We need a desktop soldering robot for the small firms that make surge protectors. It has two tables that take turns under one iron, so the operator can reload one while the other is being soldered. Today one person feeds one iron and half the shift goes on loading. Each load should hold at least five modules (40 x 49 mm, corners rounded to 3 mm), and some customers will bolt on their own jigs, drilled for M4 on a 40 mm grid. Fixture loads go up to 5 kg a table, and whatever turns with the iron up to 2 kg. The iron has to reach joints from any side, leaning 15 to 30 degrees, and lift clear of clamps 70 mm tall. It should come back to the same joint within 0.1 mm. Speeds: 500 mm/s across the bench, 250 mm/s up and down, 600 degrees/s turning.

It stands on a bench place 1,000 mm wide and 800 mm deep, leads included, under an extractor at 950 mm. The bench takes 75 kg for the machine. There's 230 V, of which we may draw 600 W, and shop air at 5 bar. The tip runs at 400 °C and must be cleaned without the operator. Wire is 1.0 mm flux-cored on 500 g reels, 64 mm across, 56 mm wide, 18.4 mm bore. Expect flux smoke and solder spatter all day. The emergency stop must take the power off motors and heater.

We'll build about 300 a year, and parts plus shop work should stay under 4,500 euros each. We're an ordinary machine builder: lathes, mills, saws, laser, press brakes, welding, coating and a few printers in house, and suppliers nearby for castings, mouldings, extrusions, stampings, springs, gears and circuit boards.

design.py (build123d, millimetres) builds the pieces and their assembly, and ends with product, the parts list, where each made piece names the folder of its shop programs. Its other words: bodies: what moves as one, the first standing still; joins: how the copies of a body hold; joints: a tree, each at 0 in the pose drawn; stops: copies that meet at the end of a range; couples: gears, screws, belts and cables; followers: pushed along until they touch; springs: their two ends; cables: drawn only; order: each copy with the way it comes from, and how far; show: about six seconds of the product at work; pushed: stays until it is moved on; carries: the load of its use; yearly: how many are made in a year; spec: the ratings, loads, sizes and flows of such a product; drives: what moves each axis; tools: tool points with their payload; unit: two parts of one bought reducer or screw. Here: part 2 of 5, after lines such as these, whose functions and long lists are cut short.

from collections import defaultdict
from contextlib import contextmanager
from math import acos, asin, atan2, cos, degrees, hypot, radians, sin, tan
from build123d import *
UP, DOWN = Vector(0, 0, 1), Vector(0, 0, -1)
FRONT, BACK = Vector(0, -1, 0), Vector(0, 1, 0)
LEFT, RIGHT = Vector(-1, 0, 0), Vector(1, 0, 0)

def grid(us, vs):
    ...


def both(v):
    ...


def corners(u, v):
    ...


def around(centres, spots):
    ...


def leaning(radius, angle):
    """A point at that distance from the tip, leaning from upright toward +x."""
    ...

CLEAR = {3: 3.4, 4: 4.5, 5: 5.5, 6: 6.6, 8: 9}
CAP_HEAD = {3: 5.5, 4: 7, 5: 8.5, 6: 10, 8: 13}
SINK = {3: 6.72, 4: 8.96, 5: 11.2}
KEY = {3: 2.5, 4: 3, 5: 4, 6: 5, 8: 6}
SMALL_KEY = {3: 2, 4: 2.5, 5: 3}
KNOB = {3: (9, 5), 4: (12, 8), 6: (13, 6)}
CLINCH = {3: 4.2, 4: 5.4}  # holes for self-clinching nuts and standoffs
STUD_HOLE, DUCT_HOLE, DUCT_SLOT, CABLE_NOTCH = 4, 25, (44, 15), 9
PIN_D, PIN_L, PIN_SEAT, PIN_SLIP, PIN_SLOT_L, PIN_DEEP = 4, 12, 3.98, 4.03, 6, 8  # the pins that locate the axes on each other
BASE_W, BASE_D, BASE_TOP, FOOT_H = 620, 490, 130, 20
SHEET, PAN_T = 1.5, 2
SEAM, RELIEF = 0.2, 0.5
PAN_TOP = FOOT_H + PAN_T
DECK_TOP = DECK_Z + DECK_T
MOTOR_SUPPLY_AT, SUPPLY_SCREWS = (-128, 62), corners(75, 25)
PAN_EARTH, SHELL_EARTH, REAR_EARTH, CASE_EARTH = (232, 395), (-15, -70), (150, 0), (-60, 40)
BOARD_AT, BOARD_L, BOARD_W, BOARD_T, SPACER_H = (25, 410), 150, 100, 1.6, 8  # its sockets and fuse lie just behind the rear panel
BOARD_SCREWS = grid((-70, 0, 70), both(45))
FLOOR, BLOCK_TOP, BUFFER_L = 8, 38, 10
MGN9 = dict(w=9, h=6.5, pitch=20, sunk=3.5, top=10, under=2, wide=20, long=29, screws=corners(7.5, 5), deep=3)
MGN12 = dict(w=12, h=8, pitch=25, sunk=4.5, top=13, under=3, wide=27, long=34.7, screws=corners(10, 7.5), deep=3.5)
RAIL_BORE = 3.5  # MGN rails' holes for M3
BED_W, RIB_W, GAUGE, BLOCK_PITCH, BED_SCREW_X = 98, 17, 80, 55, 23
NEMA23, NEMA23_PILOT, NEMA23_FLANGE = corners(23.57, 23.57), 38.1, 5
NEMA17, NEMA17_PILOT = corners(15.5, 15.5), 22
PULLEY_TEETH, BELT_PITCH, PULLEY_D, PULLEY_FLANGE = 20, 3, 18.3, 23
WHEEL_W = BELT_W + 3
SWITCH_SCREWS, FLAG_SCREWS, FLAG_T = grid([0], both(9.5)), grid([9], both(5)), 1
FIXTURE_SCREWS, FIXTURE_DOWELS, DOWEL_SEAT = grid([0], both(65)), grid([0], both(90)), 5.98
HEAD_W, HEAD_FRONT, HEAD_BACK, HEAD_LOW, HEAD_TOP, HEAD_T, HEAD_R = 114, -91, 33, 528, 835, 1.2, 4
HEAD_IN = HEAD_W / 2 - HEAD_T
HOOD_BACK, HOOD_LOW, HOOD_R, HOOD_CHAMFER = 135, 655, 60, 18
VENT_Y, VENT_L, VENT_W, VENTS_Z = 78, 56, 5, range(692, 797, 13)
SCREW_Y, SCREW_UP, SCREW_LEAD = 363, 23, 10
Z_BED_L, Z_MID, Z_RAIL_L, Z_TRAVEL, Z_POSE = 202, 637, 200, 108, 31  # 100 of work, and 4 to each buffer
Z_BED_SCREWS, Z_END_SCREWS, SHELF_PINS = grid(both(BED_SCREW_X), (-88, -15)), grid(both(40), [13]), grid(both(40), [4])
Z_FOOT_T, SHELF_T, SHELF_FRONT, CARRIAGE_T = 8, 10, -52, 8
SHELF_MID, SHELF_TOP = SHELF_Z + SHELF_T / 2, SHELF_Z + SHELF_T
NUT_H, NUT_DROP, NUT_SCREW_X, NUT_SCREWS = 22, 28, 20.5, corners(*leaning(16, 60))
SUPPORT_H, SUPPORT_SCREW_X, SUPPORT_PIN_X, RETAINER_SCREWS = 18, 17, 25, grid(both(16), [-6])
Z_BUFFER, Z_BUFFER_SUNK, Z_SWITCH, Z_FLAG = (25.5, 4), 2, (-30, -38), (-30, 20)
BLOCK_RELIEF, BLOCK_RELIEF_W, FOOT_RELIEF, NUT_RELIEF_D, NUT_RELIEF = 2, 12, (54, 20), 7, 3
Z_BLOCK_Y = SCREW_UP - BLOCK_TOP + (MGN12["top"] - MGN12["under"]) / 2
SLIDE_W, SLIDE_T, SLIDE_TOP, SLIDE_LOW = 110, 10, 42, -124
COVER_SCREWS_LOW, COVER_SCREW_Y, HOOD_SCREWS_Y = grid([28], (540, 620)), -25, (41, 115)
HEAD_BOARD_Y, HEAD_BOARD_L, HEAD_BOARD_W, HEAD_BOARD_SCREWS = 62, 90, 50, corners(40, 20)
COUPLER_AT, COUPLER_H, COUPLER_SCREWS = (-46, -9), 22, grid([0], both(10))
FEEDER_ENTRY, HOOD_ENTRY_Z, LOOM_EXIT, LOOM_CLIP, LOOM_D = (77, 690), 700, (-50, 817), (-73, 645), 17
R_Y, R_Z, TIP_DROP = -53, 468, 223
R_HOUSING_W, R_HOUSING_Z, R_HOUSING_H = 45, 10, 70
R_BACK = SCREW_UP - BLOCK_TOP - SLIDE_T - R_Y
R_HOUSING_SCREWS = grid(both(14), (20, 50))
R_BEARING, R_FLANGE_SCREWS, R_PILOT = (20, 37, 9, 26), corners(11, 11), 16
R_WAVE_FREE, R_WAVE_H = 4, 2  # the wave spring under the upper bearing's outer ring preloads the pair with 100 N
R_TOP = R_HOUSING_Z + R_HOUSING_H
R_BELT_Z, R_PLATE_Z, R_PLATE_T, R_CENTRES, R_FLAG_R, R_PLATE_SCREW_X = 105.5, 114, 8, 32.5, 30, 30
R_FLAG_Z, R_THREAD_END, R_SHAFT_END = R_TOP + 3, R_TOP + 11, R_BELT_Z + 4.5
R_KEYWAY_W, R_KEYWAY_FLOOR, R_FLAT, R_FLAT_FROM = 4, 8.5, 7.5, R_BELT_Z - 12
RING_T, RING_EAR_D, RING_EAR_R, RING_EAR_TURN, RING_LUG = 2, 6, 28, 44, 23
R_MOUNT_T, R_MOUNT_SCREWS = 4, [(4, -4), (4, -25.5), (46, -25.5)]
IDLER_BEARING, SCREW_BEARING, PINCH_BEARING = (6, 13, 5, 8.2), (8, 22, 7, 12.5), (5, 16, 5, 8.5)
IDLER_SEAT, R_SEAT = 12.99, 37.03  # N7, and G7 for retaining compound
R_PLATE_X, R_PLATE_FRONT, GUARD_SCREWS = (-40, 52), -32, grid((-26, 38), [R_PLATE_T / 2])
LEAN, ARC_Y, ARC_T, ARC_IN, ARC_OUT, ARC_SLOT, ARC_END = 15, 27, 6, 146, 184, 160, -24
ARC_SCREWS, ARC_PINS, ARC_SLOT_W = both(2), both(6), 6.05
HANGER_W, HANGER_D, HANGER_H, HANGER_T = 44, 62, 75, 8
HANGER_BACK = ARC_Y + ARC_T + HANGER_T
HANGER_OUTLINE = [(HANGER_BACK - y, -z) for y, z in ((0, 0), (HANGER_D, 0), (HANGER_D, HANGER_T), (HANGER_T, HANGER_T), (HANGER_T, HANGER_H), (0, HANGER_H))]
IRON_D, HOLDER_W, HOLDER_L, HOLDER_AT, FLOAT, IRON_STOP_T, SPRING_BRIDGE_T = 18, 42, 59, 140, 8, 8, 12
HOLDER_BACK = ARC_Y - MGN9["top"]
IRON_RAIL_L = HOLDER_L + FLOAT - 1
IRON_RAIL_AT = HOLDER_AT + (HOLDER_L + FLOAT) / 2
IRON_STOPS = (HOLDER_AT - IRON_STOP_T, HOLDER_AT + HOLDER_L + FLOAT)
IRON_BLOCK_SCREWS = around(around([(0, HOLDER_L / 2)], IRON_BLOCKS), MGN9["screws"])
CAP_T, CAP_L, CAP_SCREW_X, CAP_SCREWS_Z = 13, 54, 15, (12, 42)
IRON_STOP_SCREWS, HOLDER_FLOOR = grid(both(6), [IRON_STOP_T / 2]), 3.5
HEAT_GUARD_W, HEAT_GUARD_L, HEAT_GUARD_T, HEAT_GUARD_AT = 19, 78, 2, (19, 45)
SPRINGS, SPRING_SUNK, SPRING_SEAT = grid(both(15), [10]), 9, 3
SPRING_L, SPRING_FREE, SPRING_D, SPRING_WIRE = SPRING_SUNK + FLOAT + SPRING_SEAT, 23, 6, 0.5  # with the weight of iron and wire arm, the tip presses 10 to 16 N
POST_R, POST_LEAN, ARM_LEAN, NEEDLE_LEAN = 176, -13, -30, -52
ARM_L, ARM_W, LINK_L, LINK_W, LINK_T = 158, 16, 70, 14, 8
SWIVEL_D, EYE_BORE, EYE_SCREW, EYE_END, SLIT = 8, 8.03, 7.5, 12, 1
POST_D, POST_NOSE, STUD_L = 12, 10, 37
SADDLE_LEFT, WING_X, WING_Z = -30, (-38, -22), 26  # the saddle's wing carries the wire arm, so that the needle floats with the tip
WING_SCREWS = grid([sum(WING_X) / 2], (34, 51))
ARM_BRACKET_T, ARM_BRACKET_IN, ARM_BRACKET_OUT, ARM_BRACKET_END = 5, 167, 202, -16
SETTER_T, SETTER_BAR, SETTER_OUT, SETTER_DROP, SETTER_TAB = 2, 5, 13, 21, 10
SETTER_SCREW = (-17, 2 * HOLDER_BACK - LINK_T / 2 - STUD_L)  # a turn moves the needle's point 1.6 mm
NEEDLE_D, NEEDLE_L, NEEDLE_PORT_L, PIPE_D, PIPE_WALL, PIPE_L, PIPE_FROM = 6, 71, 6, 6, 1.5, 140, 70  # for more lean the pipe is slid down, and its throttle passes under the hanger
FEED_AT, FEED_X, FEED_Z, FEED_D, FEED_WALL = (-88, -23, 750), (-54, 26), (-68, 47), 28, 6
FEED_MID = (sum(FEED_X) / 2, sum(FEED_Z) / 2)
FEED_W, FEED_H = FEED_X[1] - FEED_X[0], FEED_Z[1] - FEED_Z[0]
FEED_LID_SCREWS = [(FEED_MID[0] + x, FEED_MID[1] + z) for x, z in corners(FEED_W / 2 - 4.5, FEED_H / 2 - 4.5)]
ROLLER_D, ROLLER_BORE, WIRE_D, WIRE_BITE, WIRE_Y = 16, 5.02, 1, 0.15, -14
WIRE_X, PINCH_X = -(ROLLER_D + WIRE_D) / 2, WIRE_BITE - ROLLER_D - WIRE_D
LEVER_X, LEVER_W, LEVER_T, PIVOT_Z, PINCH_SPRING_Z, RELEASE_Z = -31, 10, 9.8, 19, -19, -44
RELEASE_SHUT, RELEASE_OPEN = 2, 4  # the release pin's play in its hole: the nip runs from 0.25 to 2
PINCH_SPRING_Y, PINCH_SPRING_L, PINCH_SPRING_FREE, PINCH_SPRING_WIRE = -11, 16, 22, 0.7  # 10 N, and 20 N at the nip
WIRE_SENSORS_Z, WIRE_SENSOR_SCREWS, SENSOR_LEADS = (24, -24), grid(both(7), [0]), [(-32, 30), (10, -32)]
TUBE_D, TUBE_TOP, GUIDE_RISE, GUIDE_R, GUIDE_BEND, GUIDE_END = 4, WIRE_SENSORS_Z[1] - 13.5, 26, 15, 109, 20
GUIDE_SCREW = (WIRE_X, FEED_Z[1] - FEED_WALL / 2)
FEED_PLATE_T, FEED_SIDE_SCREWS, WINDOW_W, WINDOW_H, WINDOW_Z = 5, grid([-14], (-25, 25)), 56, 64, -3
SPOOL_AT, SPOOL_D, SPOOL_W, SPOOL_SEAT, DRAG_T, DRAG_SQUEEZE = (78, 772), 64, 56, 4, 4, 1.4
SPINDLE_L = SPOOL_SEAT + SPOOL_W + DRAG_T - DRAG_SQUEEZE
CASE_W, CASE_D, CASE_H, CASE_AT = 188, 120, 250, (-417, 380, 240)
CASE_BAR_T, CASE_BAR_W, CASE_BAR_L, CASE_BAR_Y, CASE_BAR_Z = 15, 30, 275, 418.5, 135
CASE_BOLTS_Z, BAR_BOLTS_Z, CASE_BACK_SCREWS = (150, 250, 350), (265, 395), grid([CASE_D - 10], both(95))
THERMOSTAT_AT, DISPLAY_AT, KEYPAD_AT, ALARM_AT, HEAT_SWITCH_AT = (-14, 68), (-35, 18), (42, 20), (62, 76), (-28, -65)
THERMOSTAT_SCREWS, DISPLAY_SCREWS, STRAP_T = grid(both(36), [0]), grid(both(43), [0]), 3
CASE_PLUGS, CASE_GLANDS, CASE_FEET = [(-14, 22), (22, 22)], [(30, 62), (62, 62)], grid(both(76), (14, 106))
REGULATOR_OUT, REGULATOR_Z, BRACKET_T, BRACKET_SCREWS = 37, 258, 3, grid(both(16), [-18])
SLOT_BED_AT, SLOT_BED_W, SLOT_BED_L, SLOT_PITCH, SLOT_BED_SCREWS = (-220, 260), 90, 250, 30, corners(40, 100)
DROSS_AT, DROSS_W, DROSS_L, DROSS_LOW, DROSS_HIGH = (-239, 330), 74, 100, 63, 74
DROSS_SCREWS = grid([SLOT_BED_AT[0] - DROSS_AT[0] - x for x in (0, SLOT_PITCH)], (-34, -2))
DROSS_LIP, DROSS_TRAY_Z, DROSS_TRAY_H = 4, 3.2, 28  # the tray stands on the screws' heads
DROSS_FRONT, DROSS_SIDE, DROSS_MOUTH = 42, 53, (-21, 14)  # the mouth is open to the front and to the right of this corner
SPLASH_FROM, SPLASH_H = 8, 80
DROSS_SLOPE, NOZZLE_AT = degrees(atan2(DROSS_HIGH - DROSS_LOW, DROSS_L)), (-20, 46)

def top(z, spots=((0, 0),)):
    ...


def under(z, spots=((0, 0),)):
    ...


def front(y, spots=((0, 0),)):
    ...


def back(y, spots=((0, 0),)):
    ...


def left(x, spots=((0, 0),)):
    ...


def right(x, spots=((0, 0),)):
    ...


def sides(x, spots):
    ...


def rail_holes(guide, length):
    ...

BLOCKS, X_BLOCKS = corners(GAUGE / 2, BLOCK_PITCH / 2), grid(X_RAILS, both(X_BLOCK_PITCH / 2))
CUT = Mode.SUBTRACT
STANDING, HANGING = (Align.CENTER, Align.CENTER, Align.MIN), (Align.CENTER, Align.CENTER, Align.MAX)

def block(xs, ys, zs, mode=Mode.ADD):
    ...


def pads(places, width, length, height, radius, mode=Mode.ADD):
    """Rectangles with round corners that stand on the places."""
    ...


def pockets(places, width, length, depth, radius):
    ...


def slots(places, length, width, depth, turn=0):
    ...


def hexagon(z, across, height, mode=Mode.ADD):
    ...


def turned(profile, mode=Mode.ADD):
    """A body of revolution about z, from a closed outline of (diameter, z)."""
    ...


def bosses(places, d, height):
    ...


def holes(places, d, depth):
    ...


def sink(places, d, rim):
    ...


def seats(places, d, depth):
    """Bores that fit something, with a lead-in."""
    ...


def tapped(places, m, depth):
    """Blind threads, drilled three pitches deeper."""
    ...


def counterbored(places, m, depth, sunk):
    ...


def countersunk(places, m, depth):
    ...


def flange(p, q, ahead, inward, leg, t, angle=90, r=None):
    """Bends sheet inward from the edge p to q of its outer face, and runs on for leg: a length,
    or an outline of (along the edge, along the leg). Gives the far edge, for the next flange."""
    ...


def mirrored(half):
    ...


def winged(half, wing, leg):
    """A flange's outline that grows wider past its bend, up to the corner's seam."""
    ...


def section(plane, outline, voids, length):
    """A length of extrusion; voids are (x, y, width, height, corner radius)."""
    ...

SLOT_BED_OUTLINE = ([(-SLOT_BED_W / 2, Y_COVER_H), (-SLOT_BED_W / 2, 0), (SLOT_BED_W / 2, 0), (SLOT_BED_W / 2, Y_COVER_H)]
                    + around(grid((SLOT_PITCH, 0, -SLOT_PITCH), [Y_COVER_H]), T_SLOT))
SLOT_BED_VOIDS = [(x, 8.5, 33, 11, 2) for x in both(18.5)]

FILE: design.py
def make_z_foot():
    nose = -14
    with BuildPart() as p:
        block(both(BED_W / 2), (nose, SCREW_UP), (0, Z_FOOT_T))
        holes(top(Z_FOOT_T), 11, Z_FOOT_T)
        seats(top(Z_FOOT_T), IDLER_BEARING[1], IDLER_BEARING[2] + 0.3)  # this bearing floats along the screw
        holes(top(Z_FOOT_T, Z_END_SCREWS), CLEAR[5], Z_FOOT_T)
        holes(top(Z_FOOT_T, [Z_BUFFER]), 4, Z_FOOT_T)
        holes(top(Z_FOOT_T, [Z_BUFFER]), 12, Z_BUFFER_SUNK)
        pockets(top(Z_FOOT_T, grid(both(BED_W / 2), [nose])), *FOOT_RELIEF, BLOCK_RELIEF, BLOCK_RELIEF_W / 2)
        sink(under(0, Z_END_SCREWS), CLEAR[5], SINK[5])
    return p.part


def between_blocks(nose, heel, height):
    """Fills the Z bed's trough, and narrows where the guide blocks pass."""
    with BuildSketch() as outline:
        Polygon(*mirrored([(26, nose), (26, -4), (31, 1), (31, heel)]), align=None)
        fillet(outline.vertices().group_by(Axis.Y)[1], 6)
    extrude(outline.sketch, amount=height, dir=UP)


def make_screw_support():
    height = SUPPORT_H - 0.1  # the bearings stand proud, so that the retainer clamps them
    with BuildPart() as p:
        between_blocks(-14, SCREW_UP - FLOOR, height)
        holes(top(height), 18, height)
        seats(top(height), SCREW_BEARING[1], height - SUPPORT_H + 2 * SCREW_BEARING[2])
        tapped(top(height, RETAINER_SCREWS), 3, 7)
        tapped(under(0, [Z_BUFFER]), 4, 8)
        holes(under(0, NUT_SCREWS), NUT_RELIEF_D, NUT_RELIEF)
        tapped(back(SCREW_UP - FLOOR, grid(both(SUPPORT_SCREW_X), [SUPPORT_H / 2])), 5, 10)
        seats(back(SCREW_UP - FLOOR, grid(both(SUPPORT_PIN_X), [SUPPORT_H / 2])), PIN_SLIP, PIN_L / 2 + 1)
    return p.part


def make_bearing_retainer():
    with BuildPart() as p:
        pads(top(0), 44, 26, PAN_T, 3)
        holes(top(PAN_T), 18, PAN_T)
        holes(top(PAN_T, RETAINER_SCREWS), CLEAR[3], PAN_T)
    return p.part


def make_screw_spacer():
    with BuildPart() as p:
        turned([(8.1, 0), (11.5, 0), (11.5, 4), (8.1, 4)])
    return p.part


def make_nut_bracket():
    with BuildPart() as p:
        between_blocks(SCREW_UP - BLOCK_TOP, 14, NUT_H)
        seats(top(NUT_H), 24, NUT_H)
        tapped(top(NUT_H, NUT_SCREWS), 3, 8)
        tapped(front(SCREW_UP - BLOCK_TOP, grid(both(NUT_SCREW_X), [NUT_H / 2])), 5, 10)
    return p.part


def make_head_shelf():
    with BuildPart() as p:
        block(both(HEAD_IN), (SHELF_FRONT, HOOD_BACK - 10), (0, SHELF_T))
        seats(top(SHELF_T), NEMA23_PILOT + 0.1, SHELF_T)
        holes(top(SHELF_T, NEMA23), 4, SHELF_T)
        holes(top(SHELF_T, Z_END_SCREWS), CLEAR[5], SHELF_T)
        holes(top(SHELF_T, around([Z_SWITCH], SWITCH_SCREWS) + around([(0, HEAD_BOARD_Y)], HEAD_BOARD_SCREWS) + around([COUPLER_AT], COUPLER_SCREWS)), 3, SHELF_T)
        seats(under(0, SHELF_PINS), PIN_SLIP, SHELF_T)
        slots(under(0, grid(both(HEAD_IN), [Z_BLOCK_Y])), 2 * HEAD_IN - GAUGE + MGN12["wide"] + BLOCK_RELIEF_W, BLOCK_RELIEF_W, BLOCK_RELIEF)
        holes(top(SHELF_T, [Z_SWITCH]), CLEAR[6], SHELF_T)
        pockets(top(SHELF_T, [(0, 80)]), 64, 74, SHELF_T, 10)  # cable way
        tapped(sides(HEAD_IN, grid((COVER_SCREW_Y, *HOOD_SCREWS_Y), [SHELF_T / 2])), 3, 11)
    return p.part


def make_z_slide():
    level, half = Z_MID + Z_POSE - R_Z, R_HOUSING_W / 2
    with BuildPart() as p:
        with BuildSketch() as outline:
            Polygon(*mirrored([(half, R_HOUSING_Z - level), (half, SLIDE_LOW), (SLIDE_W / 2, SLIDE_LOW), (SLIDE_W / 2, SLIDE_TOP)]), align=None)
            fillet([v for v in outline.vertices() if abs(v.Y - SLIDE_LOW) < 0.01], 8)
        extrude(amount=SLIDE_T)
        counterbored(top(SLIDE_T, around(BLOCKS, MGN12["screws"])), 3, SLIDE_T, 3)
        counterbored(top(SLIDE_T, grid(both(NUT_SCREW_X), [-NUT_DROP])), 5, SLIDE_T, 6)
        counterbored(under(0, around([(0, R_HOUSING_Z - level)], R_HOUSING_SCREWS)), 5, SLIDE_T, 5.2)
        counterbored(under(0, grid(both(R_PLATE_SCREW_X), [R_PLATE_Z + R_PLATE_T / 2 - level])), 4, SLIDE_T, 5)
        holes(top(SLIDE_T, around([Z_FLAG], FLAG_SCREWS)), 3, SLIDE_T)
        pockets(top(SLIDE_T, [(0, R_FLAG_Z + 7.5 - level)]), 38, 17, 4, 5.5)  # the R flag passes here
    return p.part


def make_head_cover():
    bend, height = HEAD_R + HEAD_T, HEAD_TOP - HEAD_LOW
    flat, depth = HEAD_W / 2 - bend, HEAD_BACK - HEAD_FRONT - 0.2
    screws = [(y - HEAD_FRONT, z - HEAD_LOW) for y, z in COVER_SCREWS_LOW + [(COVER_SCREW_Y, SHELF_MID), LOOM_CLIP]]
    brow, lid, root = height - 2 * HEAD_T, depth - 2 * HEAD_T, flat - HEAD_T
    roof = mirrored([(root, 0), (root, 1), (HEAD_IN - 0.7, 1), (HEAD_IN - SEAM, 2.5), (HEAD_IN - SEAM, lid)])
    with BuildPart() as p:
        block(both(flat), (0, HEAD_T), (0, brow - RELIEF))
        block(both(root), (0, HEAD_T), (0, brow))
        for way in (LEFT, RIGHT):
            flange((way.X * flat, 0, 0), (way.X * flat, 0, height), way, BACK, depth - bend, HEAD_T, r=HEAD_R)
        flange((-root, 0, brow), (root, 0, brow), UP, BACK, around([(root, 0)], roof), HEAD_T)
        holes(left(-HEAD_W / 2, screws) + right(HEAD_W / 2, screws[:3]), CLEAR[3], HEAD_T)
        holes(left(-HEAD_W / 2, [(LOOM_EXIT[0] - HEAD_FRONT, LOOM_EXIT[1] - HEAD_LOW)]), 22, HEAD_T)
    return p.part


def make_hood():
    bend, height, depth = 2 * HEAD_T, HEAD_TOP - HOOD_LOW, HOOD_BACK - HEAD_BACK - 0.2
    flat, crown, roof = HEAD_W / 2 - bend, height - HOOD_R, HEAD_IN - SEAM
    with BuildPart() as p:
        block(both(flat), (-HEAD_T, 0), (HOOD_CHAMFER, crown))
        block(both(roof), (-HEAD_T, 0), (crown - RELIEF, crown))
        flange((-roof, 0, crown), (roof, 0, crown), UP, FRONT, depth - HOOD_R, HEAD_T, r=HOOD_R - HEAD_T)
        for way in (LEFT, RIGHT):
            flange((way.X * flat, 0, HOOD_CHAMFER), (way.X * flat, 0, crown - 2), way, FRONT, 2, HEAD_T)
        with BuildSketch(Plane.YZ.offset(-HEAD_W / 2), Plane.YZ.offset(HEAD_IN)) as cheek:
            Polygon((-depth, 0), (0, 0), (0, height), (-depth, height), align=None)
            fillet(cheek.vertices().group_by(Axis.Y)[-1].sort_by(Axis.X)[-1], HOOD_R)
            Polygon((-depth, 0), (-HOOD_CHAMFER - bend, 0), (-bend - SEAM, HOOD_CHAMFER), (-bend - SEAM, height), (-depth, height), align=None, mode=Mode.INTERSECT)
        extrude(amount=HEAD_T)
        slots(right(HEAD_W / 2, [(VENT_Y - HOOD_BACK, z - HOOD_LOW) for z in VENTS_Z]), VENT_L, VENT_W, HEAD_T)
        holes(sides(HEAD_W / 2, [(y - HOOD_BACK, SHELF_MID - HOOD_LOW) for y in HOOD_SCREWS_Y]), CLEAR[3], HEAD_T)
        holes(back(0, [(0, HOOD_ENTRY_Z - HOOD_LOW)]) + left(-HEAD_W / 2, around([(-HOOD_BACK, -HOOD_LOW)], [FEEDER_ENTRY])), 22, HEAD_T)
        # Both entries are open downward, so that the hood lifts off its cables
        slots(back(0), 2 * (HOOD_ENTRY_Z - HOOD_LOW), CABLE_NOTCH, HEAD_T, 90)
        slots(left(-HEAD_W / 2, [(FEEDER_ENTRY[0] - HOOD_BACK, 0)]), 2 * (FEEDER_ENTRY[1] - HOOD_LOW), CABLE_NOTCH, HEAD_T, 90)
    return p.part


# ---- R
def make_r_housing():
    with BuildPart() as p:
        block(both(R_HOUSING_W / 2), (R_BACK - 50, R_BACK), (0, R_HOUSING_H))
        holes(top(R_HOUSING_H), 32, R_HOUSING_H)
        seats(under(0), R_SEAT, R_BEARING[2])
        seats(top(R_HOUSING_H), R_SEAT, R_BEARING[2] + R_WAVE_H)
        tapped(back(R_BACK, R_HOUSING_SCREWS), 5, 9)
    return p.part


def make_r_shaft():
    """The lower journal is k5 and the upper one g6."""
    low, high = R_HOUSING_Z + R_BEARING[2], R_TOP - R_BEARING[2]
    with BuildPart() as p:
        turned([(10, -4), (R_PILOT - 1, -4), (R_PILOT - 0.04, -3.5), (R_PILOT - 0.04, 0), (39, 0), (39, R_HOUSING_Z - 2), (24, R_HOUSING_Z - 2),
                (24, R_HOUSING_Z), (20.01, R_HOUSING_Z), (20.01, low), (19.6, low), (19.6, high), (19.98, high), (19.98, R_THREAD_END - 0.8),
                (18.4, R_THREAD_END), (15.97, R_THREAD_END), (15.97, R_SHAFT_END - 0.5), (15, R_SHAFT_END), (10, R_SHAFT_END)])
        holes(under(0, R_FLANGE_SCREWS), 4, R_HOUSING_Z - 2)
        slots(front(-10, [(0, R_THREAD_END)]), 2 * (R_THREAD_END - R_FLAG_Z) + R_KEYWAY_W, R_KEYWAY_W, 10 - R_KEYWAY_FLOOR, 90)  # for the flag's tab
        block(both(8), (-8, -R_FLAT), (R_FLAT_FROM, R_SHAFT_END), CUT)  # for the pulley's set screw
    return p.part


def make_r_sleeve():
    """Spaces the inner rings: the locknut tightens on it, and not through the balls."""
    length = R_HOUSING_H - 2 * R_BEARING[2]
    with BuildPart() as p:
        turned([(20.5, 0), (24, 0), (24, length), (20.5, length)])
    return p.part


def make_r_spacer():
    with BuildPart() as p:
        turned([(20.2, 0), (25.6, 0), (25.6, R_FLAG_Z - R_TOP), (20.2, R_FLAG_Z - R_TOP)])
    return p.part


def make_r_stop_ring():
    """Turns on the spacer. The flag takes it along by its lug until an ear meets the slide, 3 degrees past either end of R."""
    with BuildPart() as p:
        with BuildSketch():
            Circle(18)
            for turn in both(RING_EAR_TURN):
                SlotCenterPoint(leaning(RING_EAR_R / 2, turn), leaning(RING_EAR_R, turn), RING_EAR_D)
        extrude(amount=RING_T)
        block((-RING_LUG, 0), both(3), (0, RING_T))
        flange((-RING_LUG, -3, 0), (-RING_LUG, 3, 0), LEFT, UP, 6, RING_T)
        holes(top(RING_T), 26, RING_T)
    return p.part


def make_r_flag():
    root = 1.5 * FLAG_T - R_FLAG_R
    with BuildPart() as p:
        bosses(top(0), 30, FLAG_T)
        block((root, 0), both(3), (0, FLAG_T))
        flange((root, -3, 0), (root, 3, 0), LEFT, UP, 12, FLAG_T)
        holes(top(FLAG_T), 20.2, FLAG_T)
        block(both(R_KEYWAY_W / 2 - 0.1), (R_KEYWAY_FLOOR + 0.2, 12), (0, FLAG_T))
    return p.part


def make_r_motor_plate():
    motor, switch = [(R_CENTRES, 0)], [(-R_FLAG_R, 0)]
    with BuildPart() as p:
        block(R_PLATE_X, (R_PLATE_FRONT, R_BACK), (0, R_PLATE_T))
        tapped(front(R_PLATE_FRONT, GUARD_SCREWS), 3, 7)
        slots(top(R_PLATE_T, motor), 24, 22, R_PLATE_T)  # the motor's pulley goes through here
        holes(top(R_PLATE_T, around(switch, SWITCH_SCREWS) + R_MOUNT_SCREWS), 3, R_PLATE_T)
        holes(top(R_PLATE_T, switch), CLEAR[6], R_PLATE_T)
        tapped(back(R_BACK, grid(both(R_PLATE_SCREW_X), [R_PLATE_T / 2])), 4, 9)
    return p.part


def make_r_motor_mount():
    motor = [(R_CENTRES, 0)]
    with BuildPart() as p:
        pads(top(0, [(25, -4.5)]), 57, 54, R_MOUNT_T, 3)
        holes(top(R_MOUNT_T, motor), NEMA17_PILOT + 0.3, R_MOUNT_T)
        countersunk(under(0, around(motor, NEMA17)), 3, R_MOUNT_T)
        slots(top(R_MOUNT_T, R_MOUNT_SCREWS), 5.4, CLEAR[3], R_MOUNT_T)  # 2 mm to tension the belt
    return p.part


def make_belt_guard():
    """Hangs from the R motor plate, and closes round the housing under the belt."""
    (start, end), floor = R_PLATE_X, R_TOP - R_PLATE_Z - 2
    depth, gap = R_BACK - R_PLATE_FRONT - FLAG_T - 0.5, R_HOUSING_W / 2 + 0.5
    tabs = [(start + 1, 0), (end - 1, 0), (end - 1, depth), (gap, depth), (gap, 8), (-gap, 8), (-gap, depth), (start + 1, depth)]
    with BuildPart() as p:
        block(R_PLATE_X, (-FLAG_T, 0), (floor + 1, R_PLATE_T))
        block((start + 1, end - 1), (-FLAG_T, 0), (floor, 0))
        for x, way in zip(R_PLATE_X, (LEFT, RIGHT)):
            flange((x, -FLAG_T, floor + 1), (x, -FLAG_T, R_PLATE_T), way, BACK, depth, FLAG_T)
        flange((start + 1, -FLAG_T, floor), (end - 1, -FLAG_T, floor), DOWN, BACK, around([(-start - 1, 0)], tabs), FLAG_T)
        holes(front(-FLAG_T, GUARD_SCREWS), CLEAR[3], FLAG_T)
    return p.part


# ---- Iron holder and wire arm
def make_hanger():
    with BuildPart() as p:
        section(Plane.YZ.offset(-HANGER_W / 2), HANGER_OUTLINE, [], HANGER_W)
        seats(top(0), R_PILOT, HANGER_T)
        holes(top(0, R_FLANGE_SCREWS), CLEAR[4], HANGER_T)
        holes(back(HANGER_BACK, around([(0, -TIP_DROP)], [leaning(ARC_SLOT, a) for a in ARC_SCREWS])), 5, HANGER_T)
        seats(front(ARC_Y + ARC_T, around([(0, -TIP_DROP)], [leaning(ARC_SLOT, a) for a in ARC_PINS])), DOWEL_SEAT, HANGER_T)
    return p.part


def make_arc_plate():
    """Drawn about the tip: its slot sets the iron from 15 to 30 degrees without moving the tip."""
    along = Rot(0, 0, -LEAN)
    with BuildPart() as p:
        with BuildSketch() as outline:
            Circle(ARC_OUT)
            Circle(ARC_IN, mode=CUT)
            Polygon((0, 0), leaning(250, LEAN), leaning(250, ARC_END), align=None, mode=Mode.INTERSECT)
            with Locations(along * Pos(0, IRON_STOPS[0] - 2)):
                Rectangle(HOLDER_W, IRON_STOPS[1] - IRON_STOPS[0] + SPRING_BRIDGE_T + 2, align=(Align.CENTER, Align.MIN))
            fillet([v for v in outline.vertices() if min(abs(hypot(v.X, v.Y) - r) for r in (ARC_IN, ARC_OUT)) < 0.01], 3.5)
            SlotArc(CenterArc((0, 0), ARC_SLOT, 90 - ARC_PINS[1], ARC_PINS[1] - ARC_END - 3, mode=Mode.PRIVATE), ARC_SLOT_W, mode=CUT)
        extrude(amount=ARC_T)
        holes([along * h for h in top(ARC_T, around([(0, IRON_RAIL_AT)], rail_holes(MGN9, IRON_RAIL_L)))], 3, ARC_T)
        countersunk([along * h for h in under(0, around(grid([0], IRON_STOPS), IRON_STOP_SCREWS))], 3, ARC_T)
        slots([Rot(0, 0, -a) * Pos(0, ARC_IN + 5.5, ARC_T) for a in range(ARC_SCREWS[0] - 15, 0, 5)], 7, 1.6, 0.3, 90)  # a tick every 5 degrees
    return p.part


def make_iron_saddle(seat=IRON_D):
    with BuildPart() as p:
        block((SADDLE_LEFT, HOLDER_W / 2), (0.5, HOLDER_BACK), (0, HOLDER_L))
        block(WING_X, (0.5, HOLDER_BACK), (WING_Z, HOLDER_L))  # a key reaches the arc plate's screws under the wing
        fillet(p.edges().filter_by(Axis.Y).sort_by_distance((SADDLE_LEFT, 0, WING_Z))[0], 5.5)
        counterbored(front(0.5, WING_SCREWS), 3, HOLDER_BACK, 2)
        counterbored(front(0.5, IRON_BLOCK_SCREWS), 3, HOLDER_BACK, HOLDER_BACK - HOLDER_FLOOR - 0.5)
        holes(front(0.5, grid(both(CAP_SCREW_X), CAP_SCREWS_Z)), 4, HOLDER_BACK)
        holes(top(HOLDER_L, SPRINGS), SPRING_D + 0.6, SPRING_SUNK)
        if seat:
            holes(top(HOLDER_L), seat, HOLDER_L)
    return p.part


def make_iron_cap(seat=IRON_D):
    """Two screws hold its right edge; two knobs on its left squeeze the iron, and free it for a change."""
    with BuildPart() as p:
        block(both(HOLDER_W / 2), (-CAP_T, -0.5), (0, CAP_L))
        holes(front(-CAP_T, grid(both(CAP_SCREW_X), CAP_SCREWS_Z)), CLEAR[4], CAP_T)
        if seat:
            holes(top(CAP_L), seat, CAP_L)
    return p.part


def end_block(height):
    block(both(HOLDER_W / 2), (4, ARC_Y), (0, height))
    holes(top(height), IRON_D + 3, height)
    tapped(back(ARC_Y, IRON_STOP_SCREWS), 3, 8)


def make_iron_stop():
    with BuildPart() as p:
        end_block(IRON_STOP_T)
    return p.part


def make_spring_bridge():
    """The float's upper stop. A knob bears on each spring, and sets the tip's force."""
    with BuildPart() as p:
        end_block(SPRING_BRIDGE_T)
        holes(under(0, SPRINGS), 6, SPRING_BRIDGE_T)
        holes(under(0, SPRINGS), SPRING_D + 0.6, SPRING_SEAT)
    return p.part


def make_iron_spring():
    with BuildPart() as p:
        bosses(top(0), SPRING_D, SPRING_L)
        holes(top(SPRING_L), SPRING_D - 2 * SPRING_WIRE, SPRING_L)
    return p.part


def make_heat_guard():
    with BuildPart() as p:
        pads(top(0, [HEAT_GUARD_AT]), HEAT_GUARD_W, HEAT_GUARD_L, HEAT_GUARD_T, 3)
        holes(top(HEAT_GUARD_T, grid([CAP_SCREW_X], CAP_SCREWS_Z)), CLEAR[4], HEAT_GUARD_T)
    return p.part


def make_arm_bracket():
    """Drawn about the tip, with the iron upright. It arches over the arc plate's screws."""
    with BuildPart() as p:
        with BuildSketch() as outline:
            Circle(ARM_BRACKET_OUT)
            Circle(ARM_BRACKET_IN, mode=CUT)
            Polygon((0, 0), leaning(250, 0), leaning(250, ARM_BRACKET_END - LEAN), align=None, mode=Mode.INTERSECT)
            split(bisect_by=Plane.YZ.offset(WING_X[1]), keep=Keep.BOTTOM)
            shoulder, *others = outline.vertices().sort_by(Axis.X)
            fillet(others, 3)
            fillet(outline.vertices().sort_by_distance(shoulder)[0], 14)
        extrude(amount=ARM_BRACKET_T, dir=UP)
        holes(top(ARM_BRACKET_T, around([(0, HOLDER_AT)], WING_SCREWS)), 3, ARM_BRACKET_T)
        countersunk(under(0, [leaning(POST_R, POST_LEAN - LEAN)]), 4, ARM_BRACKET_T)
    return p.part


def make_swivel_post():
    """A link's eye grips its spigot; a knob in its nose holds the blow pipe or the needle in the cross hole."""
    shoulder = LINK_T + 0.2 - HOLDER_BACK
    with BuildPart() as p:
        turned([(0, -HOLDER_BACK), (SWIVEL_D - 0.6, -HOLDER_BACK), (SWIVEL_D, 0.3 - HOLDER_BACK), (SWIVEL_D, shoulder), (POST_D, shoulder),
                (POST_D, POST_NOSE - 0.5), (POST_D - 1, POST_NOSE), (0, POST_NOSE)])
        holes(back(POST_D / 2), NEEDLE_D + 0.1, POST_D)
        holes(top(POST_NOSE), 4, POST_NOSE)
        tapped(under(-HOLDER_BACK), 4, 8.5)
    return p.part


def eye_screws(length, width):
    return back(width / 2, grid((-EYE_SCREW, length + EYE_SCREW), [LINK_T / 2]))


def swivel_link(length, width, slit):
    """A bar along x with an eye at each end, which a screw draws shut across its slit."""
    pads(top(0, [(length / 2, 0)]), length + 2 * EYE_END, width, LINK_T, 1)
    seats(top(LINK_T, grid((0, length), [0])), EYE_BORE, LINK_T)
    sink(under(0, grid((0, length), [0])), EYE_BORE, EYE_BORE + 0.8)
    holes(eye_screws(length, width), 4, width)
    holes(eye_screws(length, width), CLEAR[4], width / 2)
    if slit:
        for xs in ((-EYE_END, 0), (length, length + EYE_END)):
            block(xs, both(slit / 2), (0, LINK_T), CUT)


def make_arm_link(slit=SLIT):
    with BuildPart() as p:
        swivel_link(ARM_L, ARM_W, slit)
    return p.part


def make_cross_link(slit=SLIT):
    with BuildPart() as p:
        swivel_link(LINK_L, LINK_W, slit)
    return p.part


def make_elbow_stud():
    with BuildPart() as p:
        turned([(0, -STUD_L), (SWIVEL_D - 1, -STUD_L), (SWIVEL_D, 0.5 - STUD_L), (SWIVEL_D, -0.3), (SWIVEL_D - 0.6, 0), (0, 0)])
        tapped(top(0), 4, 9)
    return p.part


def make_setting_bracket():
    """Hangs on the elbow stud and reaches under the cross link, which rests on the screw in its tab: the needle's fine setting."""
    start, end = (SETTER_SCREW[0] + x for x in both(SETTER_TAB / 2))
    inner, sill, half = SETTER_OUT - SETTER_BAR, SETTER_BAR - SETTER_DROP, SETTER_BAR / 2
    with BuildPart() as p:
        with BuildSketch() as outline:
            Polygon((start, -SETTER_DROP), (SETTER_OUT, -SETTER_DROP), (SETTER_OUT, half), (0, half), (0, -half), (inner, -half),
                    (inner, sill), (end, sill), (end, sill + 1), (start, sill + 1), align=None)
            fillet(outline.vertices().group_by(Axis.X)[-1], 4)
            Circle(SETTER_BAR)
        extrude(amount=SETTER_T)
        flange((start, sill + 1, SETTER_T), (end, sill + 1, SETTER_T), BACK, DOWN, SETTER_TAB, SETTER_T)
        holes(top(SETTER_T), CLEAR[4], SETTER_T)
        holes(back(sill + 1 + 2 * SETTER_T, [SETTER_SCREW]), 3, SETTER_T)
    return p.part


def make_blow_pipe():
    with BuildPart() as p:
        bosses(top(0), PIPE_D, PIPE_L)
        holes(top(PIPE_L), PIPE_D - 2 * PIPE_WALL, PIPE_L)
    return p.part


# ---- Wire feeder
def make_feeder_plate():
    """Lies on the head's left side: x runs to the back from the ball screw, y up from the shelf."""
    _, y, z = FEED_AT
    with BuildPart() as p:
        pads(top(0, [(36, 9)]), 174, 74, FEED_PLATE_T, 5)
        holes(top(FEED_PLATE_T, grid(HOOD_SCREWS_Y, [0])), CLEAR[3], FEED_PLATE_T)
        holes(top(FEED_PLATE_T, [(COVER_SCREW_Y, 0)]), 7, FEED_PLATE_T)
        countersunk(top(FEED_PLATE_T, around([(y, z - SHELF_MID)], FEED_SIDE_SCREWS)), 4, FEED_PLATE_T)
        countersunk(top(FEED_PLATE_T, [(SPOOL_AT[0], SPOOL_AT[1] - SHELF_MID)]), 5, FEED_PLATE_T)
    return p.part

def make_feeder_body():
    sensors = around(grid([WIRE_X], WIRE_SENSORS_Z), WIRE_SENSOR_SCREWS)
    with BuildPart() as p:
        pads(front(0, [FEED_MID]), FEED_W, FEED_H, FEED_D, 2)
        pockets(front(-FEED_D, [FEED_MID]), FEED_W - 2 * FEED_WALL, FEED_H - 2 * FEED_WALL, FEED_D - FEED_WALL, 8)
        holes(back(0), NEMA17_PILOT + 0.1, FEED_WALL)
        holes(back(0, NEMA17), CLEAR[3], FEED_WALL)
        holes(back(0, sensors), 3, FEED_WALL)
        holes(back(0, [(LEVER_X, PIVOT_Z)]), 5, FEED_WALL)
        holes(back(0, [(LEVER_X + (RELEASE_SHUT - RELEASE_OPEN) / 2, RELEASE_Z)]), PIN_D + RELEASE_SHUT + RELEASE_OPEN, FEED_WALL)
        holes(back(0, SENSOR_LEADS), CLEAR[6], FEED_WALL)
        tapped(front(-FEED_D, FEED_LID_SCREWS), 3, 8)
        holes(under(FEED_Z[0], [(WIRE_X, WIRE_Y)]), 6, FEED_WALL)
        holes(top(FEED_Z[1], [(WIRE_X, WIRE_Y)]), TUBE_D + 0.1, FEED_WALL)
        holes(back(0, [GUIDE_SCREW]), 3, -WIRE_Y)
        holes(right(FEED_X[1], FEED_SIDE_SCREWS), 4, FEED_WALL)
        holes(left(FEED_X[0], [(PINCH_SPRING_Y, PINCH_SPRING_Z)]), 4, FEED_WALL)
    return p.part


def make_feeder_lid():
    with BuildPart() as p:
        pads(top(0, [FEED_MID]), FEED_W, FEED_H, SHEET, 2)
        pockets(top(SHEET, [(FEED_MID[0], WINDOW_Z)]), WINDOW_W, WINDOW_H, SHEET, 3)
        holes(top(SHEET, FEED_LID_SCREWS), CLEAR[3], SHEET)
    return p.part


def make_feeder_pane():
    with BuildPart() as p:
        pads(top(0), WINDOW_W + 10, WINDOW_H + 12, 2, 5)
    return p.part


def make_feed_roller():
    with BuildPart() as p:
        turned([(ROLLER_BORE, 0), (ROLLER_D, 0), (ROLLER_D, 8), (13, 8), (13, 14), (ROLLER_BORE, 14)])
        holes(right(6.5, [(0, 11)]), 3, 6.5)
    return p.part


def make_pinch_block():
    """A sprung lever, drawn about the feed roller. A finger on the pin in its tail opens the nip."""
    with BuildPart() as p:
        with BuildSketch() as outline:
            with Locations((LEVER_X, (PIVOT_Z + RELEASE_Z) / 2)):
                SlotCenterToCenter(PIVOT_Z - RELEASE_Z, LEVER_W, rotation=90)
            with Locations(((LEVER_X + PINCH_X) / 2 + 1, 0)):
                SlotCenterToCenter(PINCH_X - LEVER_X - 2, 12)
            fillet([v for v in outline.vertices() if abs(v.X - LEVER_X - LEVER_W / 2) < 0.01 and abs(v.Y) < 7], 3.2)
        extrude(amount=LEVER_T)
        block((LEVER_X + LEVER_W / 2, 0), both(10), (5, LEVER_T), CUT)
        bosses(top(5, [(PINCH_X, 0)]), 8, 0.5)
        holes(top(5.5, [(PINCH_X, 0)]), 5, 5.5)
        seats(top(LEVER_T, [(LEVER_X, PIVOT_Z)]), 6, LEVER_T)
        seats(under(0, [(LEVER_X, RELEASE_Z)]), PIN_SEAT, LEVER_T)
        holes(left(FEED_X[0] + FEED_WALL, [(PINCH_SPRING_Z, -PINCH_SPRING_Y - FEED_WALL)]), SPRING_D + 0.6, PINCH_SPRING_L)
    return p.part


def make_pinch_spring():
    with BuildPart() as p:
        bosses(top(0), SPRING_D, PINCH_SPRING_L)
        holes(top(PINCH_SPRING_L), SPRING_D - 2 * PINCH_SPRING_WIRE, PINCH_SPRING_L)
    return p.part


def make_wire_guide():
    """A swan neck that is set in the feeder's inlet to point at the reel."""
    with BuildPart() as p:
        with BuildLine(Plane.YZ) as way:
            Line((0, 0), (0, GUIDE_RISE))
            bend = JernArc((0, GUIDE_RISE), (0, 1), GUIDE_R, -GUIDE_BEND)
            Line(bend @ 1, bend @ 1 + (bend % 1) * GUIDE_END)
        with BuildSketch():
            Circle(TUBE_D / 2)
            Circle(TUBE_D / 2 - 1, mode=CUT)
        sweep(path=way.wire())
    return p.part


def make_spool_spindle():
    with BuildPart() as p:
        turned([(0, 0), (27, 0), (27, SPOOL_SEAT), (18, SPOOL_SEAT), (18, SPINDLE_L - 0.5), (17, SPINDLE_L), (0, SPINDLE_L)])
        tapped(under(0), 5, 13)
        tapped(top(SPINDLE_L), 4, 9)
    return p.part


def make_spool_collar():
    with BuildPart() as p:
        bosses(top(0), 30, SHEET)
        holes(top(SHEET), CLEAR[4], SHEET)
    return p.part


# ---- Controller, air and cleaner
def make_controller_case():
    x, z, leg = CASE_W / 2 - 2 * SHEET, CASE_H / 2 - 2 * SHEET, CASE_D - 2 * SHEET
    end, side = x - RELIEF, z - RELIEF
    with BuildPart() as p:
        block(both(x), (0, SHEET), both(side))
        block(both(end), (0, SHEET), both(z))
        for s in both(1):
            flange((s * x, 0, -side), (s * x, 0, side), RIGHT * s, BACK, winged(side, RELIEF + 2 * SHEET, leg), SHEET)
            flange((-end, 0, s * z), (end, 0, s * z), UP * s, BACK, winged(end, RELIEF + SHEET - SEAM, leg), SHEET)
        pockets(front(0, [THERMOSTAT_AT]), 62, 26, SHEET, 1)
        pockets(front(0, [DISPLAY_AT]), 76, 34, SHEET, 1)
        holes(front(0, around([THERMOSTAT_AT], THERMOSTAT_SCREWS) + around([DISPLAY_AT], DISPLAY_SCREWS)), CLINCH[3], SHEET)
        holes(under(-CASE_H / 2, [CASE_EARTH]), STUD_HOLE, SHEET)
        slots(front(0, [KEYPAD_AT]), 22, 4, SHEET)
        holes(front(0, [ALARM_AT]) + under(-CASE_H / 2, CASE_PLUGS + CASE_GLANDS), 12.3, SHEET)
        pockets(front(0, [HEAT_SWITCH_AT]), 19.3, 13, SHEET, 0.3)
        holes(right(CASE_W / 2, [(CASE_BAR_Y - CASE_AT[1], h - CASE_AT[2]) for h in CASE_BOLTS_Z]), CLEAR[5], SHEET)
        holes(sides(CASE_W / 2, CASE_BACK_SCREWS), CLEAR[3], SHEET)
        slots(left(-CASE_W / 2, grid([65], (-90, -80, -70, -60, 60, 70, 80, 90))), 50, 4, SHEET)  # vents
    return p.part


def make_controller_back():
    x, z = CASE_W / 2 - 3 * SHEET, CASE_H / 2 - SHEET - 0.3
    with BuildPart() as p:
        block(both(x), (-SHEET, 0), both(z))
        for s in both(1):
            flange((s * x, 0, -z), (s * x, 0, z), RIGHT * s, FRONT, 13, SHEET)
        holes(sides(CASE_W / 2 - SHEET, around([(-CASE_D, 0)], CASE_BACK_SCREWS)), CLINCH[3], SHEET)
        holes(back(0, [(v, u) for u, v in SUPPLY_SCREWS]), CLEAR[4], SHEET)
    return p.part


def make_controller_bar():
    with BuildPart() as p:
        block(both(CASE_BAR_T / 2), both(CASE_BAR_W / 2), (0, CASE_BAR_L))
        holes(right(CASE_BAR_T / 2, [(0, z - CASE_BAR_Z) for z in CASE_BOLTS_Z + BAR_BOLTS_Z]), 5, CASE_BAR_T)
    return p.part


def make_controller_strap():
    """Clamps the case's side wall to the bar."""
    with BuildPart() as p:
        pads(top(0), CASE_BAR_W, CASE_BOLTS_Z[2] - CASE_BOLTS_Z[0] + 20, STRAP_T, 3)
        holes(top(STRAP_T, [(0, z - CASE_BOLTS_Z[1]) for z in CASE_BOLTS_Z]), CLEAR[5], STRAP_T)
    return p.part


def make_regulator_bracket():
    with BuildPart() as p:
        block((2 * BRACKET_T, REGULATOR_OUT + 22), both(24), (0, BRACKET_T))
        flange((2 * BRACKET_T, -24, BRACKET_T), (2 * BRACKET_T, 24, BRACKET_T), LEFT, DOWN, 24, BRACKET_T)
        fillet(p.edges().filter_by(Axis.Z).group_by(Axis.X)[-1], 10)
        holes(top(BRACKET_T, [(REGULATOR_OUT, 0)]), 30.5, BRACKET_T)
        holes(left(0, BRACKET_SCREWS), CLEAR[4], BRACKET_T)
    return p.part


def make_slot_bed():
    with BuildPart() as p:
        section(Plane.XZ.offset(-SLOT_BED_L / 2), SLOT_BED_OUTLINE, SLOT_BED_VOIDS, SLOT_BED_L)
        tapped(under(0, SLOT_BED_SCREWS), 4, 9)
    return p.part


def make_dross_box():
    """Open at the front but for a lip, which keeps the tray in. Its right wall is low for the iron, and rises behind it against the spatter."""
    bend, rise = 2 * FLAG_T, tan(radians(DROSS_SLOPE))
    x, y, half = DROSS_W / 2 - bend, DROSS_L / 2 - bend, DROSS_L / 2
    end, side = x - RELIEF, y - RELIEF
    rims = ([(half, DROSS_HIGH), (-half, DROSS_LOW)],
            [(half, SPLASH_H), (SPLASH_FROM + 4, SPLASH_H), (SPLASH_FROM, SPLASH_H - 4), (SPLASH_FROM, DROSS_SIDE), (-half, DROSS_SIDE)])
    with BuildPart() as p:
        block(both(x), both(side), (0, FLAG_T))
        block(both(end), both(y), (0, FLAG_T))
        foot = winged(side, RELIEF + bend, 0)
        for s, rim, height in zip(both(1), rims, (DROSS_LIP, DROSS_HIGH - bend - FLAG_T * rise)):
            flange((s * x, -side, 0), (s * x, side, 0), RIGHT * s, UP, foot[:3] + around([(side, -bend)], rim) + foot[-3:], FLAG_T)
            flange((-end, s * y, 0), (end, s * y, 0), BACK * s, UP, winged(end, RELIEF + FLAG_T - SEAM, height), FLAG_T)
        holes(top(FLAG_T, DROSS_SCREWS), CLEAR[4], FLAG_T)
        holes(left(-DROSS_W / 2, [NOZZLE_AT]), 8.3, FLAG_T)
    return p.part


def make_dross_tray():
    """Catches the solder; it is lifted over the box's lip and drawn out by the flange of its tall front."""
    x, y, wall = DROSS_W / 2 - 3.5 * FLAG_T, DROSS_L / 2 - 3.5 * FLAG_T, DROSS_TRAY_H - 2 * FLAG_T
    end, side, tall = x - RELIEF, y - RELIEF, DROSS_FRONT - DROSS_TRAY_Z - 4 * FLAG_T
    grip = x + FLAG_T - SEAM
    with BuildPart() as p:
        block(both(x), both(side), (0, FLAG_T))
        block(both(end), both(y), (0, FLAG_T))
        for s, height in ((-1, tall), (1, wall)):
            flange((s * x, -side, 0), (s * x, side, 0), RIGHT * s, UP, winged(side, RELIEF + 2 * FLAG_T, wall), FLAG_T)
            flange((-end, s * y, 0), (end, s * y, 0), BACK * s, UP, winged(end, grip - end, height), FLAG_T)
        flange((-grip, -y - FLAG_T, tall + 2 * FLAG_T), (grip, -y - FLAG_T, tall + 2 * FLAG_T), UP, FRONT, 8, FLAG_T)
    return p.part


def make_dross_lid():
    """Roofs the nozzle and the rear of the box; the tip dips in beside it."""
    x, y, (mouth_x, mouth_y) = DROSS_W / 2, DROSS_L / 2 + 0.3, DROSS_MOUTH
    side, edge, rear = -x, x - FLAG_T - SEAM, y - 1
    with BuildPart() as p:
        with BuildSketch() as outline:
            Polygon((side, -y), (mouth_x, -y), DROSS_MOUTH, (edge, mouth_y), (edge, y), (side + 1, y), (side + 1, rear), (side, rear), align=None)
            fillet(outline.vertices().sort_by_distance((*DROSS_MOUTH, 0))[0], 4)
        extrude(amount=FLAG_T)
        flange((side, -y, FLAG_T), (side, rear, FLAG_T), LEFT, DOWN, DROSS_LIP, FLAG_T)
        flange((side + 1, y, FLAG_T), (edge, y, FLAG_T), BACK, DOWN, DROSS_LIP, FLAG_T)
    return p.part


# ---- Boards
def make_motion_board():
    with BuildPart() as p:
        block(both(BOARD_L / 2), both(BOARD_W / 2), (0, BOARD_T))
        holes(top(BOARD_T, BOARD_SCREWS), 3.2, BOARD_T)
    return p.part


def make_head_board():
    with BuildPart() as p:
        block(both(HEAD_BOARD_L / 2), both(HEAD_BOARD_W / 2), (0, BOARD_T))
        holes(top(BOARD_T, HEAD_BOARD_SCREWS), 3.2, BOARD_T)
    return p.part


# ---- Standard parts
def make_cap_screw(m, length):
    with BuildPart() as p:
        turned([(0, -length), (m, -length), (m, 0), (CAP_HEAD[m], 0), (CAP_HEAD[m], m), (0, m)])
        hexagon(m, KEY[m], -0.55 * m, CUT)
    return p.part


def make_button_screw(m, length):
    with BuildPart() as p:
        turned([(0, -length), (m, -length), (m, 0), (1.9 * m, 0), (1.9 * m, 0.1 * m), (1.55 * m, 0.35 * m), (0.85 * m, 0.55 * m), (0, 0.55 * m)])
        hexagon(0.55 * m, SMALL_KEY[m], -0.4 * m, CUT)
    return p.part


def make_sunk_screw(m, length):
    with BuildPart() as p:
        turned([(0, -length), (m, -length), (m, (m - SINK[m]) / 2), (SINK[m], 0), (0, 0)])
        hexagon(0, SMALL_KEY[m], -0.44 * m, CUT)
    return p.part


def make_set_screw(m, length):
    with BuildPart() as p:
        turned([(0, -length), (0.77 * m, -length), (m, 0.12 * m - length), (m, 0), (0, 0)])
        hexagon(0, m / 2, -m / 2, CUT)
    return p.part


def make_ring(bore, d, height):
    with BuildPart() as p:
        turned([(bore, 0), (d, 0), (d, height), (bore, height)])
    return p.part


def make_clinch_nut(m, d, height):
    with BuildPart() as p:
        turned([(m, -0.9), (CLINCH[m], -0.9), (CLINCH[m], 0), (d, 0), (d, height), (m, height)])
    return p.part


def make_lock_nut(m, across, height):
    with BuildPart() as p:
        hexagon(0, across, height)
        bosses(top(height), across - 0.6, 1.8)
        holes(under(0), m, height + 1.8)
    return p.part


def make_shell_rest():
    with BuildPart() as p:
        bosses(top(0), 20, BASE_TOP - SHEET - DECK_TOP)  # squeezed by 0.5
        bosses(under(0), 6, 10)
    return p.part


def make_thumb_screw():
    with BuildPart() as p:
        turned([(0, -8), (3.1, -8), (4, -7.5), (4, 0), (12, 0), (12, 3.5), (0, 3.5)])
    return p.part


def make_knob(m, length):
    d, height = KNOB[m]
    with BuildPart() as p:
        turned([(0, -length), (m, -length), (m, 0), (m + 3, 0), (m + 3, height / 4), (d, height / 4), (d, height - 0.6), (d - 1.2, height), (0, height)])
        with PolarLocations(d / 2 + 0.2, 12):
            Cylinder(0.7, height, align=STANDING, mode=CUT)
    return p.part


def make_nut(m, across, height):
    with BuildPart() as p:
        hexagon(0, across, height)
        holes(top(height), m, height)
    return p.part


def make_ring_nut(m, d, height):
    with BuildPart() as p:
        turned([(m, 0), (d, 0), (d, height), (m, height)])
        with PolarLocations(d / 2, 4, 45):
            Box(3, 4, height, align=STANDING, mode=CUT)
    return p.part


def make_t_nut():
    with BuildPart() as p:
        block(both(5.5), both(5), (-4, 0))
        block(both(2.9), both(5), (0, 1))
        holes(top(1), 4, 5)
    return p.part


def make_dowel(d, length):
    with BuildPart() as p:
        turned([(0, 0), (0.8 * d, 0), (d, 0.1 * d), (d, length - 0.1 * d), (0.8 * d, length), (0, length)])
    return p.part


def make_pivot_screw():
    with BuildPart() as p:
        turned([(0, -6), (5, -6), (5, 0), (5.96, 0), (5.96, 10), (10, 10), (10, 14.5), (0, 14.5)])
        hexagon(14.5, 3, -2.5, CUT)
    return p.part


def make_clip():
    with BuildPart() as p:
        turned([(5, 0), (11, 0), (11, 0.7), (5, 0.7)])
        block((0, 6), both(2.05), (0, 0.7), CUT)
    return p.part


def make_spacer():
    with BuildPart() as p:
        hexagon(0, 5, SPACER_H)
        bosses(under(0), 3, 5)
        holes(top(SPACER_H), 3, 6)
    return p.part


def make_inner_ring(bore, outside, width, split):
    with BuildPart() as p:
        turned([(bore, 0), (split, 0), (split, width), (bore, width)])
    return p.part


def make_outer_ring(bore, outside, width, split):
    with BuildPart() as p:
        turned([(split + 0.1, 0), (outside - 0.6, 0), (outside, 0.3), (outside, width - 0.3), (outside - 0.6, width), (split + 0.1, width)])
    return p.part


def make_foot():
    with BuildPart() as p:
        turned([(0, -PAN_TOP), (36, -PAN_TOP), (42, 0), (8, 0), (8, 16), (0, 16)])
    return p.part


def make_case_foot():
    with BuildPart() as p:
        turned([(0, -6), (13.4, -6), (16, 0), (0, 0)])
    return p.part


def make_buffer():
    with BuildPart() as p:
        turned([(0, -6), (4, -6), (4, 0), (10, 0), (9, BUFFER_L), (0, BUFFER_L)])
    return p.part


def make_grommet(hole, bore, wall):
    with BuildPart() as p:
        turned([(bore, 1.5), (hole + 2, 1.5), (hole + 3, 0), (hole, 0), (hole, -wall), (hole + 1.4, -wall), (hole, -wall - 1.5), (bore, -wall - 1.5)])
    return p.part


def make_bush(hole):
    with BuildPart() as p:
        turned([(hole - 2, 0.8), (hole + 1.9, 0.8), (hole + 1.9, 0), (hole + 0.3, 0), (hole + 0.3, -4), (hole - 0.6, -5), (hole - 2, -5)])
    return p.part


def make_slot_grommet():
    with BuildPart() as p:
        for z, more, height in ((0, 4, 1.5), (-4, 0.3, 4)):
            with BuildSketch(Plane.XY.offset(z)):
                SlotOverall(DUCT_SLOT[0] + more, DUCT_SLOT[1] + more, rotation=90)
            extrude(amount=height)
        slots(top(1.5), DUCT_SLOT[0] - 2, DUCT_SLOT[1] - 2, 5.5, 90)
    return p.part


def make_earth_lug():
    with BuildPart() as p:
        bosses(top(0), 8, 0.8)
        block(both(2), (0, 9), (0, 0.8))
        bosses(back(7, [(0, 2.4)]), 5, 9)
        holes(top(0.8), 4.3, 0.8)
    return p.part


def make_gland():
    with BuildPart() as p:
        turned([(0, -8), (12, -8), (12, 5.5), (16.7, 5.5), (16.7, 16), (12, 22), (0, 22)])
        hexagon(0, 15, 3.5)
        holes(top(22), 6.5, 30)
    return p.part


def make_loom_clip():
    with BuildPart() as p:
        bosses(top(0), 10, 30)
        bosses(front(5, [(0, 40)]), 26, 10)
        holes(back(5, [(0, 40)]), 21, 10)
        holes(under(0), 3, 9)
    return p.part


# ---- Guides, motors and drives
def make_rail(guide, length):
    with BuildPart() as p:
        block(both(guide["w"] / 2), both(length / 2), (0, guide["h"]))
        with Locations(*[(x, 0, guide["h"] - 2.2) for x in both(guide["w"] / 2)]):
            Box(1.4, length, 1.6, mode=CUT)
        counterbored(top(guide["h"], rail_holes(guide, length)), 3, guide["h"], guide["sunk"])
        holes(top(guide["h"], rail_holes(guide, length)), RAIL_BORE, guide["h"])
    return p.part


def make_guide_block(guide):
    with BuildPart() as p:
        block(both(guide["wide"] / 2), both(guide["long"] / 2), (guide["under"], guide["top"]))
        block(both(guide["w"] / 2 + 0.03), both(guide["long"] / 2), (0, guide["h"] + 0.03), CUT)
        with Locations(*[(x, 0, guide["h"] - 2.2) for x in both(guide["w"] / 2)]):
            Box(1.34, guide["long"], 1.54)
        holes(top(guide["top"], guide["screws"]), 3, guide["deep"])
    return p.part


def make_stator(frame, length, pilot, shaft, screws, m, brake=0):
    """Front face on z = 0, with its socket on the +y side."""
    with BuildPart() as p:
        block(both(frame / 2), both(frame / 2), (-length, 0))
        chamfer(p.edges().filter_by(Axis.Z), 3)
        bosses(top(0), pilot, 1.6)
        block(both(8), (0, frame / 2 + 3), (2 - length, 12 - length))
        if brake:
            bosses(under(-length), frame - 9, brake)
        holes(top(1.6), shaft + 0.1, length - 2)
        holes(top(-12), pilot + 0.4, 24)
        if m:
            holes(top(0, screws), m, 4.5)
        else:
            pockets(under(-length, corners(frame / 2, frame / 2)), 22, 22, length - NEMA23_FLANGE, 4)
            holes(top(0, screws), 5, NEMA23_FLANGE)
    return p.part


def make_rotor(shaft, length, core):
    with BuildPart() as p:
        turned([(0, -43), (shaft, -43), (shaft, length - 0.4), (shaft - 0.8, length), (0, length)])
        bosses(under(-12.05), core, 23.9)
        block((shaft / 2 - 0.5, shaft), both(shaft), (4, length), CUT)
    return p.part


def toothed_wheel(teeth, d, width, rim, groove):
    bosses(top(-width / 2), d, width)
    with PolarLocations(d / 2 - groove / 6, teeth):
        Cylinder(groove / 2, width, mode=CUT)
    bosses(top(width / 2) + under(-width / 2), rim, 1)


def hub_screws(width, first, second):
    """A pulley's two set screws, so far from its axis; the first bears on the shaft's flat."""
    level = [(0, -width / 2 - 4.5)]
    return right(first, level) + back(second, level)


def make_pulley(teeth, d, width, rim, hub, bore, groove):
    """Teeth about z = 0, hub below."""
    with BuildPart() as p:
        toothed_wheel(teeth, d, width, rim, groove)
        bosses(under(-width / 2 - 1), hub, 7)
        holes(top(width / 2 + 1), bore, width + 9)
        holes(hub_screws(width, hub / 2, hub / 2), 3, hub / 2)
    return p.part


def make_idler():
    with BuildPart() as p:
        toothed_wheel(PULLEY_TEETH, PULLEY_D, WHEEL_W - 2, PULLEY_FLANGE, 1.8)
        holes(top(WHEEL_W / 2), 11, WHEEL_W)
        seats(top(WHEEL_W / 2) + under(-WHEEL_W / 2), IDLER_SEAT, IDLER_BEARING[2])
    return p.part


def make_belt(centres, first, second, width, thick):
    """Round two wheels on the y axis, the first at the origin."""
    lean = degrees(atan2((first - second) / 2, (centres ** 2 - (first - second) ** 2 / 4) ** 0.5))
    with BuildPart() as p:
        with BuildSketch():
            for more, mode in ((thick, Mode.ADD), (0, CUT)):
                a, b = first / 2 + more, second / 2 + more
                Circle(a, mode=mode)
                with Locations((0, centres)):
                    Circle(b, mode=mode)
                Polygon(*mirrored([leaning(a, 90 - lean), *around([(0, centres)], [leaning(b, 90 - lean)])]), align=None, mode=mode)
        extrude(amount=width / 2, both=True)
    return p.part
